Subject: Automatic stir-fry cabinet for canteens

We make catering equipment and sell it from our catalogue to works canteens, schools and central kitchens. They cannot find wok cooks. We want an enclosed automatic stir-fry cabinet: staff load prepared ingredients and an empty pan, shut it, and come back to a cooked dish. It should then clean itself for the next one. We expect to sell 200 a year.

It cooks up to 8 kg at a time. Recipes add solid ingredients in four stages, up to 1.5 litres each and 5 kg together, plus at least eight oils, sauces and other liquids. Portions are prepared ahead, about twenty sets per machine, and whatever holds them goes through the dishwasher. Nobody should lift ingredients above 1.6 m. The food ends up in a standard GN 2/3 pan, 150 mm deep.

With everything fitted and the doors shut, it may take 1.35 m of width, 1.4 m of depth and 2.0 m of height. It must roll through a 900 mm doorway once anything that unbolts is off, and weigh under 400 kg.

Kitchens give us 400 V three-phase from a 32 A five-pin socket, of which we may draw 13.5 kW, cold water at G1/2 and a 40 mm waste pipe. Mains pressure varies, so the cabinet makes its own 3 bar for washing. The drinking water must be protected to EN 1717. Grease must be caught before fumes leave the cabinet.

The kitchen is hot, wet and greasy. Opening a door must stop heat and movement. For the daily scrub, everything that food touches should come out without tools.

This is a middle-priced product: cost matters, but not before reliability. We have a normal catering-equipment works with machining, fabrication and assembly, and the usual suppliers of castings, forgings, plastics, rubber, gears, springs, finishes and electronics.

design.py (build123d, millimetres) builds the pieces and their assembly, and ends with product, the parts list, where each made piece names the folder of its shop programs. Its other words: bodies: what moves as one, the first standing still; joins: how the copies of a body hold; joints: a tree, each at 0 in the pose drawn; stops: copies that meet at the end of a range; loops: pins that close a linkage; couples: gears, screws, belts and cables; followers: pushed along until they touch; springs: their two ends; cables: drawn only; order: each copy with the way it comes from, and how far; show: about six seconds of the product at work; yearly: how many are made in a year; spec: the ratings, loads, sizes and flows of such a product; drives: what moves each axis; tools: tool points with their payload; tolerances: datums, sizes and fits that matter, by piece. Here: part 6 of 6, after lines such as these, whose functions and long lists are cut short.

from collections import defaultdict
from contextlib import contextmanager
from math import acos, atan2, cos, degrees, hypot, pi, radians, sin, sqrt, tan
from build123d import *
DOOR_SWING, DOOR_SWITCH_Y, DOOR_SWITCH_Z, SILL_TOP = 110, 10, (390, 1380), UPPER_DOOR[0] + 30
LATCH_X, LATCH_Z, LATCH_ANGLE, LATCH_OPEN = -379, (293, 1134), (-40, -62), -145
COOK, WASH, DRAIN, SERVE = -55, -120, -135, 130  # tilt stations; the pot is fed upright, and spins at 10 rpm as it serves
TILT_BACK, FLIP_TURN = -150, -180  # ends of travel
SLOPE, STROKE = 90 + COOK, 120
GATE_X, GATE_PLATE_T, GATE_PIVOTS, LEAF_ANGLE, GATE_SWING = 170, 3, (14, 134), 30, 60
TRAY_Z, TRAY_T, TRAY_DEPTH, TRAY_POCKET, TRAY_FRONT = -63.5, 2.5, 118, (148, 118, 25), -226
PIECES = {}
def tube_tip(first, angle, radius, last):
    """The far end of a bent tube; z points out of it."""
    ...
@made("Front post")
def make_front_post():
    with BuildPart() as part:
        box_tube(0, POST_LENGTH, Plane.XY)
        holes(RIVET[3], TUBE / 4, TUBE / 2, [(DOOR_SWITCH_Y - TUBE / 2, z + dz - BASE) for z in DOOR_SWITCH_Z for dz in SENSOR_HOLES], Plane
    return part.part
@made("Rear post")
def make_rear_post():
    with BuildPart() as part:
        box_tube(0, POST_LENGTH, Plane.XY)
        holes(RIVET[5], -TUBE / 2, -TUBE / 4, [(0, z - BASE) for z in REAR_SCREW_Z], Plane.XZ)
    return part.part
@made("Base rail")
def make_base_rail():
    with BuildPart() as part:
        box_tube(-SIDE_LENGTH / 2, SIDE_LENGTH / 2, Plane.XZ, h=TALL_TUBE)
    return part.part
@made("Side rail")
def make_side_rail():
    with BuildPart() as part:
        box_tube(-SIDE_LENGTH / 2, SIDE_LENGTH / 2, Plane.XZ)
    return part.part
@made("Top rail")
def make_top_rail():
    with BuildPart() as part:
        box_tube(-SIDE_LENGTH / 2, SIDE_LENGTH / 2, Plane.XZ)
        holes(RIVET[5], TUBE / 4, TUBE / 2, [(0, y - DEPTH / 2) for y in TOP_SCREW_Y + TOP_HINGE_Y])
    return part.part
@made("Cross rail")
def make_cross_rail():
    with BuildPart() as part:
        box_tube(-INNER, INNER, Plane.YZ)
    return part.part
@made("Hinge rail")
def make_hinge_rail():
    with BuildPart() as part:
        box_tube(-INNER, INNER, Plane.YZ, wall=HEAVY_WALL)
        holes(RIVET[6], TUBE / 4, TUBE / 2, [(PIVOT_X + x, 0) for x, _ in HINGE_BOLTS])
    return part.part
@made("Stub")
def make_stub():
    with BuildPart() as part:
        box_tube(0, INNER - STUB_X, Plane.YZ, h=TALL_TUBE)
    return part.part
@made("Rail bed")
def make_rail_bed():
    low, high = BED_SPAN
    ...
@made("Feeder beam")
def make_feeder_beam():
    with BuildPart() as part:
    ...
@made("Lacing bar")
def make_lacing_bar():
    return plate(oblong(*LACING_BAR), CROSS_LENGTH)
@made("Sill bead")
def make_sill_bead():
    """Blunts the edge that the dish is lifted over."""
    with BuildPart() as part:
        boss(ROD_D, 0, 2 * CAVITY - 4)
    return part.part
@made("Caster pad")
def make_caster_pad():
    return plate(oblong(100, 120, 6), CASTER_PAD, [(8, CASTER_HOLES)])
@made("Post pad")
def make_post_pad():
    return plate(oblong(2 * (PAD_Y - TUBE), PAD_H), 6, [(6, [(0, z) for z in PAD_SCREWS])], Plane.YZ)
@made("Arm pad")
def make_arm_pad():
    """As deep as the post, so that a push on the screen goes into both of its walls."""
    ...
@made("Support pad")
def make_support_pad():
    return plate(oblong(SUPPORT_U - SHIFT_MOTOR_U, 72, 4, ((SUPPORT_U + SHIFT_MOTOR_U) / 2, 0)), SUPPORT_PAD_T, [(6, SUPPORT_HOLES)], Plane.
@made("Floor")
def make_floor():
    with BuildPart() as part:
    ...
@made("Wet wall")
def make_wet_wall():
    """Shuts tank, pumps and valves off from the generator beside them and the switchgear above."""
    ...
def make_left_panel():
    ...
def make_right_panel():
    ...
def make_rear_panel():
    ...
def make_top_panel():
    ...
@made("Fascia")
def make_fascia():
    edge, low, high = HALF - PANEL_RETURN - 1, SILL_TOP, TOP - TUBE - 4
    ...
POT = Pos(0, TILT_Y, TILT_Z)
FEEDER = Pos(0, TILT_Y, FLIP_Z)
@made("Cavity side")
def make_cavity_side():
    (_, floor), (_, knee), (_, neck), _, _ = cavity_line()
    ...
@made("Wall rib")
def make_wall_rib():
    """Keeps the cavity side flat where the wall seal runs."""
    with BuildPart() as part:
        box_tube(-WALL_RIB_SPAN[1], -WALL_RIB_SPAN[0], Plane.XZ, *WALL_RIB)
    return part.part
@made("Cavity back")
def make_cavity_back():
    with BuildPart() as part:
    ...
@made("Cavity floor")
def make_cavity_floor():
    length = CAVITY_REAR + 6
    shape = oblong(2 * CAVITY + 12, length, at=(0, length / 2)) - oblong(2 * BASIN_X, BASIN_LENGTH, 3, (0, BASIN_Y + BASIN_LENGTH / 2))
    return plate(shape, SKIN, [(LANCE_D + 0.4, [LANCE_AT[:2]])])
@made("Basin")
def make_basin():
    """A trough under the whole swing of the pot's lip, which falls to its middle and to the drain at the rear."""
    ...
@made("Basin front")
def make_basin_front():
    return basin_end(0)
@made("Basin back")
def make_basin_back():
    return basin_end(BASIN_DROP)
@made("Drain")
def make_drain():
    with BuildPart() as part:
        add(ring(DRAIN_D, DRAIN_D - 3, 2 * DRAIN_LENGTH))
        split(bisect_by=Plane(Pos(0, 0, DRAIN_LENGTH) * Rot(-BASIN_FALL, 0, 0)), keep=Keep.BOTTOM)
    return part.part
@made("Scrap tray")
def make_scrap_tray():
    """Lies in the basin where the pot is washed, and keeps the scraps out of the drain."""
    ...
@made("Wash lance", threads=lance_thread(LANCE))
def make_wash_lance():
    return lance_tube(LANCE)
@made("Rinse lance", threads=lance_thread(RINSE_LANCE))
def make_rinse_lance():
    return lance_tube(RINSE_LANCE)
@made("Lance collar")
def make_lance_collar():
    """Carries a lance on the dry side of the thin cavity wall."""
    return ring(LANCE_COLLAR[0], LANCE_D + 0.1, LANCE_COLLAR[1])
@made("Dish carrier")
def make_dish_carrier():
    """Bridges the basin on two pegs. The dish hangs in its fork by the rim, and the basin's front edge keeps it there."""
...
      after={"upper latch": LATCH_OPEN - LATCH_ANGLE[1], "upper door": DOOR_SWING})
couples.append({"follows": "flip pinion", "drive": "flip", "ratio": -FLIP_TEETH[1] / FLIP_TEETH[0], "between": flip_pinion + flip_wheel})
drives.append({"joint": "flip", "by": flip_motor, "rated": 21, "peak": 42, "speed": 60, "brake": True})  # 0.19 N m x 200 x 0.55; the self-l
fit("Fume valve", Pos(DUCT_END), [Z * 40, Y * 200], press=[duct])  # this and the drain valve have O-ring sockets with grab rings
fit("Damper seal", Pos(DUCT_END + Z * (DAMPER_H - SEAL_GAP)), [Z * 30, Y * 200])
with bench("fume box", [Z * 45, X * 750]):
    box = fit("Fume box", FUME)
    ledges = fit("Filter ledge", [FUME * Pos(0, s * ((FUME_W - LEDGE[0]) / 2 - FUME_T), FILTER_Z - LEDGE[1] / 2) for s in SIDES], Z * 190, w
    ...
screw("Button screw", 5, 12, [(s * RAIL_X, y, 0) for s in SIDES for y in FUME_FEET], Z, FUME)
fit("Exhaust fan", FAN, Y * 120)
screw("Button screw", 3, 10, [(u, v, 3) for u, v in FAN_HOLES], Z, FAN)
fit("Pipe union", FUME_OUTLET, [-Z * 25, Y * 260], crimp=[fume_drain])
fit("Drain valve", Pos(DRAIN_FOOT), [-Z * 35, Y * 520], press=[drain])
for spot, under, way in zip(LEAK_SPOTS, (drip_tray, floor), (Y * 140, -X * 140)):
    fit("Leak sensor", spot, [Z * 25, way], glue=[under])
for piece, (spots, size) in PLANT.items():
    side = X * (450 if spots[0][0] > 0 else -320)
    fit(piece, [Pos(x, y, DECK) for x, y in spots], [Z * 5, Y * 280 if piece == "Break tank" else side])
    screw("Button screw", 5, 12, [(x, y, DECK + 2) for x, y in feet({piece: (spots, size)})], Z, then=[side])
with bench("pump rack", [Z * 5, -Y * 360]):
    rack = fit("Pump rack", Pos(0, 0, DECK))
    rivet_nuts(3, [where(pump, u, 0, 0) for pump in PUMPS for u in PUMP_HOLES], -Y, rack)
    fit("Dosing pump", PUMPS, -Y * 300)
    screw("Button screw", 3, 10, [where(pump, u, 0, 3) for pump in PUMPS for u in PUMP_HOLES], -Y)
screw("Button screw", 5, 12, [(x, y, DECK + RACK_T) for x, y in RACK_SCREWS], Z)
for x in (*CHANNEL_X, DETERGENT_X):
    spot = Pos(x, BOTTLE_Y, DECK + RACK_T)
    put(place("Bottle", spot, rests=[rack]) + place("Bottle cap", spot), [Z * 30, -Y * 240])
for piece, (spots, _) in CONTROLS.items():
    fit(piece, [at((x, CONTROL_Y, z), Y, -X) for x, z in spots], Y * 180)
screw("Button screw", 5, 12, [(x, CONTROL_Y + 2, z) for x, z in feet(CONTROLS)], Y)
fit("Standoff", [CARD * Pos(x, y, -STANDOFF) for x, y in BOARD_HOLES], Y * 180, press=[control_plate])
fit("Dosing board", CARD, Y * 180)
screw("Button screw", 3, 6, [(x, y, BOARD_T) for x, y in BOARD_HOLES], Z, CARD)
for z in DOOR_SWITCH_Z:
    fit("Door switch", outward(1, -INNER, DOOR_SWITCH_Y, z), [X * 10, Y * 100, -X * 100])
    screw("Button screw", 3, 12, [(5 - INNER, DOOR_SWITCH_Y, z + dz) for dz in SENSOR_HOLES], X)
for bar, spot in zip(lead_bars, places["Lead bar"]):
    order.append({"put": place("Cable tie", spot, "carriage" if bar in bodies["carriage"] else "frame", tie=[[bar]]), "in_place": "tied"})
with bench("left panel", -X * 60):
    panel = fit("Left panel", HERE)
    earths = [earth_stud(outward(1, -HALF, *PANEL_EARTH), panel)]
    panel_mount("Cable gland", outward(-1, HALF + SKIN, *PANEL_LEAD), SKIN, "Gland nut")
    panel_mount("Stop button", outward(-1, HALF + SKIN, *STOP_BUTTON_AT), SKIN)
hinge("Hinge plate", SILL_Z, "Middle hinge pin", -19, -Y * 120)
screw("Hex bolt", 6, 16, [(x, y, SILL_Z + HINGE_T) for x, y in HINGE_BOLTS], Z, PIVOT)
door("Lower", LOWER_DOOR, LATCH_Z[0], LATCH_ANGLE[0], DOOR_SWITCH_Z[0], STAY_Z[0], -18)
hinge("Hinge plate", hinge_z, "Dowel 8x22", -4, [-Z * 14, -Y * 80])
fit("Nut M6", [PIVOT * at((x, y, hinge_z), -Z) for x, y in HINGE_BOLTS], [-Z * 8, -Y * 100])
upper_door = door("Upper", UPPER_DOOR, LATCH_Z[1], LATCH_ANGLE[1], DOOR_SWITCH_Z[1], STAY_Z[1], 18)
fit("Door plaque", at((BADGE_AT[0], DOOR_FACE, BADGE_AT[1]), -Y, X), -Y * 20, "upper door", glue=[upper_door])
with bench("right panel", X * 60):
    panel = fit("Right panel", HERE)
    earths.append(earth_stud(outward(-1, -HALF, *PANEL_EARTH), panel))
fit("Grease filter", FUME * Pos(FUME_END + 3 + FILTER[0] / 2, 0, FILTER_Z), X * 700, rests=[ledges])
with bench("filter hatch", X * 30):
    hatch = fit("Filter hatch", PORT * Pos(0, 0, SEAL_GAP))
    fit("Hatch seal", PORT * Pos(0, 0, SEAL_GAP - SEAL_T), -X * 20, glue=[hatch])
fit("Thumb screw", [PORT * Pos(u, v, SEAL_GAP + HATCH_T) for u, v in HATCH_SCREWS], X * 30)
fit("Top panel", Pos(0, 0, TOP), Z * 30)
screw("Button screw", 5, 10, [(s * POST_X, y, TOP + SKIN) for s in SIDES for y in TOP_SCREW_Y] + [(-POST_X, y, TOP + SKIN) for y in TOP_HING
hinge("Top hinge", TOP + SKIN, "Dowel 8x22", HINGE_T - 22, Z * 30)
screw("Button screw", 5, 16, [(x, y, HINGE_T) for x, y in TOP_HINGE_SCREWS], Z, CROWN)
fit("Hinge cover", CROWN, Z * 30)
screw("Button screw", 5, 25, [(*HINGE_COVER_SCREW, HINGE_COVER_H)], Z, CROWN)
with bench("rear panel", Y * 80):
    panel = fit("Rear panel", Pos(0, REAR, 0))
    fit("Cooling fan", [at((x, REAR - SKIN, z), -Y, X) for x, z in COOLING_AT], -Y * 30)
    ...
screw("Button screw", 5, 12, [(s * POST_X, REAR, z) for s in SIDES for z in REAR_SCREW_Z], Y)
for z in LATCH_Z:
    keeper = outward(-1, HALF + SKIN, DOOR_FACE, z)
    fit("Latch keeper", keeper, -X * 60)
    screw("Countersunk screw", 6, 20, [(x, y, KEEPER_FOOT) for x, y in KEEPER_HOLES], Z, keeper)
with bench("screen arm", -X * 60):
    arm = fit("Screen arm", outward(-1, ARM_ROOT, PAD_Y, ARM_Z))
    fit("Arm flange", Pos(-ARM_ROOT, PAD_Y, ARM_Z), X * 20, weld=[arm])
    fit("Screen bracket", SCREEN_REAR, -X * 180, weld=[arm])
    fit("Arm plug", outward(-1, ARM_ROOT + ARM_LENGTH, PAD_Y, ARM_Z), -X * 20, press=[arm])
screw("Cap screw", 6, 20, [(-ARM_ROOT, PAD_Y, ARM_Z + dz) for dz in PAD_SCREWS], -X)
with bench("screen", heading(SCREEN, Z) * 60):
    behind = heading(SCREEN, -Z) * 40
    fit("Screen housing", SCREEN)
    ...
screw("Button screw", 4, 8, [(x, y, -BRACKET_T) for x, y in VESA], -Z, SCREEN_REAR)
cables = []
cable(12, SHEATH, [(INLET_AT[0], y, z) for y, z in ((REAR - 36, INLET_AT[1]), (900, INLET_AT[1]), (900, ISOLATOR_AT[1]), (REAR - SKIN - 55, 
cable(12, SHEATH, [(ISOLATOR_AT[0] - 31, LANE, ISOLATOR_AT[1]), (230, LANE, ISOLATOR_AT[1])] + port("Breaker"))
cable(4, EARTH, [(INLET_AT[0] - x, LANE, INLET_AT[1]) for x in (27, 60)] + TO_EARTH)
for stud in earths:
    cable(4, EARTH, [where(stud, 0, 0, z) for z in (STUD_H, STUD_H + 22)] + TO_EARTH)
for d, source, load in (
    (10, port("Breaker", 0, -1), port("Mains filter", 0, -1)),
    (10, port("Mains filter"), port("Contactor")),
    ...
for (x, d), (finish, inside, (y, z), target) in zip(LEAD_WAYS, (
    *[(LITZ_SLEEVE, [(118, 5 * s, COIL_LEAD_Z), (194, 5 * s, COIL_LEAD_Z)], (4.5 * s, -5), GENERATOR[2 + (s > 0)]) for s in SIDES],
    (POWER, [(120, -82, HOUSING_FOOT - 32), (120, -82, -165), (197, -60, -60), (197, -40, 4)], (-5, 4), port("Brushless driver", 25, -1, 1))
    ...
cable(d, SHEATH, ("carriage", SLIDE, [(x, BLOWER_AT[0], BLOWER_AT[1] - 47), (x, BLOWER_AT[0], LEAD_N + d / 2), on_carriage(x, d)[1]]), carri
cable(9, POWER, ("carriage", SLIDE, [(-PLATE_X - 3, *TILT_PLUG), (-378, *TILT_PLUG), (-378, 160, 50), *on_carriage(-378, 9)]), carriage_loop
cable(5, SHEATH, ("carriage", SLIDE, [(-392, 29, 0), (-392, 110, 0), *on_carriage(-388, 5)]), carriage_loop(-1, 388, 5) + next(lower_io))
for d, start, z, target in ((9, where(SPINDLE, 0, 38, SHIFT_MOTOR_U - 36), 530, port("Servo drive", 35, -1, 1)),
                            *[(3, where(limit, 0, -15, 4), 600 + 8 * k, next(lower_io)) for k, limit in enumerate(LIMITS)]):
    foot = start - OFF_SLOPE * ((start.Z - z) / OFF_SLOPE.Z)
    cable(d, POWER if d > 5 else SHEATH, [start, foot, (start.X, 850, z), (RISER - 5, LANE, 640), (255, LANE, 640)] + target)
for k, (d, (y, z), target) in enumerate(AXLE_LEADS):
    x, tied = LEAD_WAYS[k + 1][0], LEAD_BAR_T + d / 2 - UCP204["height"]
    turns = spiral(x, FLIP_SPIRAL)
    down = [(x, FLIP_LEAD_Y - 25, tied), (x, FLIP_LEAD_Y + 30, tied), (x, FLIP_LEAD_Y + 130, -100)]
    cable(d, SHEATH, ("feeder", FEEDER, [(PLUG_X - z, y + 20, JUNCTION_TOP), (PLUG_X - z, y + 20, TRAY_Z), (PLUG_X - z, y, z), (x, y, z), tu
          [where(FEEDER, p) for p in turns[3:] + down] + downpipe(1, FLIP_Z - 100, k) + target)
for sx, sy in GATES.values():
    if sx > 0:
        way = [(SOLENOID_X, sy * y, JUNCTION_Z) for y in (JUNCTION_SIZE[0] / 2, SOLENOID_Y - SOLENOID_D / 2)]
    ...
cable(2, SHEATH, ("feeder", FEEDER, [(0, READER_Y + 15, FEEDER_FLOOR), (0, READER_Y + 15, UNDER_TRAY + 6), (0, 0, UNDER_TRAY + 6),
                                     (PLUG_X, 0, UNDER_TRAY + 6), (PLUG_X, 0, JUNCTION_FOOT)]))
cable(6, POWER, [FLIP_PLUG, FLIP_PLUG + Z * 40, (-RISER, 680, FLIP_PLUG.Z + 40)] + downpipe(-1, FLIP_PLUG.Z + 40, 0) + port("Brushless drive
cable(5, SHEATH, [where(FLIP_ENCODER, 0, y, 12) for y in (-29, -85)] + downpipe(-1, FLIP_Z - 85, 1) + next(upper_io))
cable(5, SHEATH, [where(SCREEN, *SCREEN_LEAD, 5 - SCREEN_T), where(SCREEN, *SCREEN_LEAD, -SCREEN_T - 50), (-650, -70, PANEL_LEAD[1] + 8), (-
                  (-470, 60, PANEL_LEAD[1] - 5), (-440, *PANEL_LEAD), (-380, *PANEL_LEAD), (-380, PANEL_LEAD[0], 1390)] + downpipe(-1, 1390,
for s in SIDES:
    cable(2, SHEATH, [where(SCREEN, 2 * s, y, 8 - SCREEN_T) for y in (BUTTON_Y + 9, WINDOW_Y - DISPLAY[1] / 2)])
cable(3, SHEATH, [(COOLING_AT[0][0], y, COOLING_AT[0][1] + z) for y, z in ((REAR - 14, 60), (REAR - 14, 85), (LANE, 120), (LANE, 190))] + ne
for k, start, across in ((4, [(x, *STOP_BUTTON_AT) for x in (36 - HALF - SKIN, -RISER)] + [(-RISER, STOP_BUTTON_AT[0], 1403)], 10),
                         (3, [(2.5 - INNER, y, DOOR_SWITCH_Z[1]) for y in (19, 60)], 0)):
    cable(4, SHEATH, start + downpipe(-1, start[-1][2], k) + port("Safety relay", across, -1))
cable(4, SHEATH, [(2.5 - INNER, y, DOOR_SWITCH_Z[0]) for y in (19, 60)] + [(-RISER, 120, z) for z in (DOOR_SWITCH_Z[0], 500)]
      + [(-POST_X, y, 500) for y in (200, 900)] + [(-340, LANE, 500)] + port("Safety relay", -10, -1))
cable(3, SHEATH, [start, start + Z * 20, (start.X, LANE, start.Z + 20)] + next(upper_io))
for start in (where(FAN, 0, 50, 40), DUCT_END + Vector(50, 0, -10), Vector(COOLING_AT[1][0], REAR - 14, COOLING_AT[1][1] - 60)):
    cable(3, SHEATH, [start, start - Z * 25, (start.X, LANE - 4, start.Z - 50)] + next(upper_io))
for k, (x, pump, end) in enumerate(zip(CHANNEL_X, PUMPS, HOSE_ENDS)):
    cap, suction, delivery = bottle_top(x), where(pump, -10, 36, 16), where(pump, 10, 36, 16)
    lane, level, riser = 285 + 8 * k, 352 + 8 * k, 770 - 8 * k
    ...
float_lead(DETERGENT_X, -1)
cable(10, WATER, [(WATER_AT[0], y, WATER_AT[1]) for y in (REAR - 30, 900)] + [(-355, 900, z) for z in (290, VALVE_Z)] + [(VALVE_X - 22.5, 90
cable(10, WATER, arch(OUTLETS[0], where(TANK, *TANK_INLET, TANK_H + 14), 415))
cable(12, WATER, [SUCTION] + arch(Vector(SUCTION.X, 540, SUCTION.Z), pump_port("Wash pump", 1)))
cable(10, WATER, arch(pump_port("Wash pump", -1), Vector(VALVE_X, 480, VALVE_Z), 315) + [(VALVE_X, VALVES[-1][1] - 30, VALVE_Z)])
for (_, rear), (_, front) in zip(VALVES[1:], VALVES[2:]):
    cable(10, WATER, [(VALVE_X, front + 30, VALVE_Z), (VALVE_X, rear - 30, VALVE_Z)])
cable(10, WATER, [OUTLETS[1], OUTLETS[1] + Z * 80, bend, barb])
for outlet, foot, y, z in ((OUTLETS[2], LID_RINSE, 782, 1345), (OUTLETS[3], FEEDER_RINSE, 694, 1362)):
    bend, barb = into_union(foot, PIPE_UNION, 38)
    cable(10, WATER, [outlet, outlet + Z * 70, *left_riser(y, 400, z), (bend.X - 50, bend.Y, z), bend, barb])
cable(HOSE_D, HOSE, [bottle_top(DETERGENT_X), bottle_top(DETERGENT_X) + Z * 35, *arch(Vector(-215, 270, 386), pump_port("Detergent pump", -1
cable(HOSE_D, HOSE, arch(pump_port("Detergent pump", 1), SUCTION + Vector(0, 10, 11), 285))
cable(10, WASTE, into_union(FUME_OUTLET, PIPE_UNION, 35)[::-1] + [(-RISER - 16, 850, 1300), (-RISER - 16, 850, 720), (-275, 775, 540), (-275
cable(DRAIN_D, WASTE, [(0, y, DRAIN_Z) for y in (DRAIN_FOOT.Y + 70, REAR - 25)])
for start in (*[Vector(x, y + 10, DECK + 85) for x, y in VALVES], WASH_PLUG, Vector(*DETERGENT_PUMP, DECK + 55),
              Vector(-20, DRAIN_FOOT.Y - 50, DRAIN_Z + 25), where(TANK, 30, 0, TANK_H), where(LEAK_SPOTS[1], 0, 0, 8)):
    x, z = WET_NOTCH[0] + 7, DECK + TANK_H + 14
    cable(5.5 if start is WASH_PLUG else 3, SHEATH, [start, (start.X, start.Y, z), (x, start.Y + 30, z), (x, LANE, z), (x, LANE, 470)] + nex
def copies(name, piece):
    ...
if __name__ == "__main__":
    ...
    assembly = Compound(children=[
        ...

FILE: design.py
        *copies("Encoder hub", make_encoder_hub()),  # Encoder hub
        *copies("Set screw M3x3", make_screw("Set screw", 3, 3)),  # Set screw M3x3
        *copies("Feeder hood", make_feeder_hood()),  # Feeder hood
        *copies("Chamber wall", make_chamber_wall()),  # Chamber wall
        *copies("Gate plate", make_gate_plate()),  # Gate plate
        *copies("Centre wall", make_centre_wall()),  # Centre wall
        *copies("Gate bush", make_gate_bush()),  # Gate bush
        *copies("Gate shaft", make_gate_shaft()),  # Gate shaft
        *copies("Gate leaf", make_gate_leaf()),  # Gate leaf
        *copies("Idle sector", make_idle_sector()),  # Idle sector
        *copies("E-clip", make_e_clip()),  # E-clip
        *copies("Crank sector", make_crank_sector()),  # Crank sector
        *copies("Crank pin", make_crank_pin()),  # Crank pin
        *copies("Solenoid", make_solenoid()),  # Solenoid
        *copies("Gate spring", make_gate_spring()),  # Gate spring
        *copies("Solenoid rod", make_solenoid_rod()),  # Solenoid rod
        *copies("Button screw M3x5", make_screw("Button screw", 3, 5)),  # Button screw M3x5
        *copies("Tray guide", make_tray_guide()),  # Tray guide
        *copies("Junction box", make_junction_box()),  # Junction box
        *copies("Tray", make_tray()),  # Tray
        *copies("Plunger pin", make_plunger_pin()),  # Plunger pin
        *copies("Plunger body", make_plunger_body()),  # Plunger body
        *copies("Feeder shell", make_feeder_shell()),  # Feeder shell
        *copies("Axle ring", make_axle_ring()),  # Axle ring
        *copies("Axle bush", make_axle_bush()),  # Axle bush
        *copies("Tray runner", make_tray_runner()),  # Tray runner
        *copies("Button screw M4x10", make_screw("Button screw", 4, 10)),  # Button screw M4x10
        *copies("Tray reader", make_tray_reader()),  # Tray reader
        *copies("Button screw M3x10", make_screw("Button screw", 3, 10)),  # Button screw M3x10
        *copies("Chute", make_chute()),  # Chute
        *copies("Drive axle", make_drive_axle()),  # Drive axle
        *copies("Axle seal", make_axle_seal()),  # Axle seal
        *copies("Flip bearing block", make_flip_bearing_block()),  # Flip bearing block
        *copies("Flip bearing ring", make_flip_bearing_ring()),  # Flip bearing ring
        *copies("Set screw M5x5", make_screw("Set screw", 5, 5)),  # Set screw M5x5
        *copies("Washer M10", make_washer(10)),  # Washer M10
        *copies("Hex bolt M10x35", make_screw("Hex bolt", 10, 35)),  # Hex bolt M10x35
        *copies("Cable axle", make_cable_axle()),  # Cable axle
        *copies("Flip plate", make_flip_plate()),  # Flip plate
        *copies("Flip gearmotor", make_flip_gearmotor()),  # Flip gearmotor
        *copies("Flip output", make_flip_output()),  # Flip output
        *copies("Flip pinion", make_flip_pinion()),  # Flip pinion
        *copies("Flip key", make_flip_key()),  # Flip key
        *copies("Flip wheel", make_flip_wheel()),  # Flip wheel
        *copies("Fume valve", make_fume_valve()),  # Fume valve
        *copies("Damper seal", make_damper_seal()),  # Damper seal
        *copies("Fume box", make_fume_box()),  # Fume box
        *copies("Filter ledge", make_filter_ledge()),  # Filter ledge
        *copies("Fume box end", make_fume_box_end()),  # Fume box end
        *copies("Filter port", make_filter_port()),  # Filter port
        *copies("Fume box strap", make_fume_box_strap()),  # Fume box strap
        *copies("Fume drain", make_fume_drain()),  # Fume drain
        *copies("Fume box seal", make_fume_box_seal()),  # Fume box seal
        *copies("Fume box lid", make_fume_box_lid()),  # Fume box lid
        *copies("Button screw M5x12", make_screw("Button screw", 5, 12)),  # Button screw M5x12
        *copies("Exhaust fan", make_exhaust_fan()),  # Exhaust fan
        *copies("Drain valve", make_drain_valve()),  # Drain valve
        *copies("Leak sensor", make_leak_sensor()),  # Leak sensor
        *copies("Generator", make_generator()),  # Generator
        *copies("Wash pump", make_wash_pump()),  # Wash pump
        *copies("Detergent pump", make_detergent_pump()),  # Detergent pump
        *copies("Break tank", make_break_tank()),  # Break tank
        *copies("Water valve", make_water_valve()),  # Water valve
        *copies("Pump rack", make_pump_rack()),  # Pump rack
        *copies("Dosing pump", make_dosing_pump()),  # Dosing pump
        *copies("Bottle", make_bottle()),  # Bottle
        *copies("Bottle cap", make_bottle_cap()),  # Bottle cap
        *copies("Breaker", make_breaker()),  # Breaker
        *copies("Mains filter", make_mains_filter()),  # Mains filter
        *copies("Contactor", make_contactor()),  # Contactor
        *copies("Safety relay", make_safety_relay()),  # Safety relay
        *copies("Power supply", make_power_supply()),  # Power supply
        *copies("Servo drive", make_servo_drive()),  # Servo drive
        *copies("Brushless driver", make_brushless_driver()),  # Brushless driver
        *copies("Branch breaker", make_branch_breaker()),  # Branch breaker
        *copies("Controller", make_controller()),  # Controller
        *copies("Standoff", make_standoff()),  # Standoff
        *copies("Dosing board", make_dosing_board()),  # Dosing board
        *copies("Door switch", make_door_switch()),  # Door switch
        *copies("Button screw M3x12", make_screw("Button screw", 3, 12)),  # Button screw M3x12
        *copies("Cable tie", make_cable_tie()),  # Cable tie
        *copies("Left panel", make_left_panel()),  # Left panel
        *copies("Cable gland", make_cable_gland()),  # Cable gland
        *copies("Gland nut", make_gland_nut()),  # Gland nut
        *copies("Stop button", make_stop_button()),  # Stop button
        *copies("Panel nut", make_panel_nut()),  # Panel nut
        *copies("Hinge plate", make_hinge_plate()),  # Hinge plate
        *copies("Middle hinge pin", make_middle_hinge_pin()),  # Middle hinge pin
        *copies("Hex bolt M6x16", make_screw("Hex bolt", 6, 16)),  # Hex bolt M6x16
        *copies("Lower door", make_lower_door()),  # Lower door
        *copies("Pivot block", make_pivot_block()),  # Pivot block
        *copies("Latch pad", make_latch_pad()),  # Latch pad
        *copies("Stay lug", make_stay_lug()),  # Stay lug
        *copies("Lower core", make_lower_core()),  # Lower core
        *copies("Lower liner", make_lower_liner()),  # Lower liner
        *copies("Cross gasket", make_cross_gasket()),  # Cross gasket
        *copies("Lower gasket", make_lower_gasket()),  # Lower gasket
        *copies("Door magnet", make_door_magnet()),  # Door magnet
        *copies("Door bush", make_door_bush()),  # Door bush
        *copies("Cap screw M6x12", make_screw("Cap screw", 6, 12)),  # Cap screw M6x12
        *copies("Latch washer", make_latch_washer()),  # Latch washer
        *copies("Wave washer", make_wave_washer()),  # Wave washer
        *copies("Latch hub", make_latch_hub()),  # Latch hub
        *copies("Latch cam", make_latch_cam()),  # Latch cam
        *copies("Latch lever", make_latch_lever()),  # Latch lever
        *copies("Latch grip", make_latch_grip()),  # Latch grip
        *copies("Latch pivot", make_latch_pivot()),  # Latch pivot
        *copies("Door stay", make_door_stay()),  # Door stay
        *copies("Stay bush", make_stay_bush()),  # Stay bush
        *copies("Stay screw", make_stay_screw()),  # Stay screw
        *copies("Upper door", make_upper_door()),  # Upper door
        *copies("Upper core", make_upper_core()),  # Upper core
        *copies("Upper liner", make_upper_liner()),  # Upper liner
        *copies("Upper gasket", make_upper_gasket()),  # Upper gasket
        *copies("Door plaque", make_door_plaque()),  # Door plaque
        *copies("Right panel", make_right_panel()),  # Right panel
        *copies("Grease filter", make_grease_filter()),  # Grease filter
        *copies("Filter hatch", make_filter_hatch()),  # Filter hatch
        *copies("Hatch seal", make_hatch_seal()),  # Hatch seal
        *copies("Thumb screw", make_thumb_screw()),  # Thumb screw
        *copies("Top panel", make_top_panel()),  # Top panel
        *copies("Button screw M5x10", make_screw("Button screw", 5, 10)),  # Button screw M5x10
        *copies("Top hinge", make_top_hinge()),  # Top hinge
        *copies("Hinge cover", make_hinge_cover()),  # Hinge cover
        *copies("Button screw M5x25", make_screw("Button screw", 5, 25)),  # Button screw M5x25
        *copies("Rear panel", make_rear_panel()),  # Rear panel
        *copies("Cooling fan", make_cooling_fan()),  # Cooling fan
        *copies("Mains inlet", make_mains_inlet()),  # Mains inlet
        *copies("Isolator", make_isolator()),  # Isolator
        *copies("Isolator handle", make_isolator_handle()),  # Isolator handle
        *copies("Button screw M4x16", make_screw("Button screw", 4, 16)),  # Button screw M4x16
        *copies("Water inlet", make_water_inlet()),  # Water inlet
        *copies("Drain outlet", make_drain_outlet()),  # Drain outlet
        *copies("Drain nut", make_drain_nut()),  # Drain nut
        *copies("Latch keeper", make_latch_keeper()),  # Latch keeper
        *copies("Countersunk screw M6x20", make_screw("Countersunk screw", 6, 20)),  # Countersunk screw M6x20
        *copies("Screen arm", make_screen_arm()),  # Screen arm
        *copies("Arm flange", make_arm_flange()),  # Arm flange
        *copies("Screen bracket", make_screen_bracket()),  # Screen bracket
        *copies("Arm plug", make_arm_plug()),  # Arm plug
        *copies("Screen housing", make_screen_housing()),  # Screen housing
        *copies("Display", make_display()),  # Display
        *copies("Power button", make_power_button()),  # Power button
        *copies("Screen back", make_screen_back()),  # Screen back
        *copies("Button screw M4x8", make_screw("Button screw", 4, 8)),  # Button screw M4x8
    ])

product = {
    "name": "Enclosed stir-fry cooking robot",
    "yearly": 200,
    "pieces": PIECES,
    "bodies": bodies,
    "joins": joins,
    "joints": joints,
    "stops": stops,
    "loops": loops,
    "couples": couples,
    "followers": followers,
    "springs": springs,
    "drives": drives,
    "tools": [{"on": pot[0], "at": where(POT, 0, 0, -40), "payload_kg": 8}, {"on": hood[0], "at": where(FEEDER, 0, 0, TRAY_Z - 40), "payload_kg": 5}],
    "cables": cables,
    "order": order,
    "tolerances": {"together": [["Carriage bar", "Carriage tie"]]},
    "show": [
        {"move": {"upper latch": LATCH_OPEN - LATCH_ANGLE[1], "lower latch": LATCH_OPEN - LATCH_ANGLE[0]}, "seconds": 0.4},
        {"move": {"upper door": DOOR_SWING, "lower door": DOOR_SWING}, "seconds": 0.8},
        {"move": {"flip": FLIP_TURN}, "seconds": 0.8},
        {"move": {f"gate {name}": GATE_SWING for name in GATES}, "seconds": 0.4},
        {"move": {"tilt": COOK, **{f"gate {name}": 0 for name in GATES}}, "seconds": 0.7},
        {"move": {"shift": STROKE}, "seconds": 0.6},
        {"move": {"spin": 360, "lid spin": 360}, "seconds": 1, "steady": True},  # the pot's rim turns the lid by friction
        {"move": {"shift": 0}, "seconds": 0.5},
        {"move": {"tilt": SERVE, "spin": 540}, "seconds": 1.1},
        {"move": {"tilt": WASH}, "seconds": 1},
        {"move": {"tilt": DRAIN, "spin": 720}, "seconds": 0.4},
    ],
    "spec": {
        "grams": 340000,
        "volts": 400,
        "watts": 13500,
        "flows": [{"of": "water", "bar": 3, "in": where(foot, 0, 0, 2), "out": where(foot * tube_tip(*legs), 0, 0, 4), "bore": 6} for _, foot, legs in lances],
    },
}
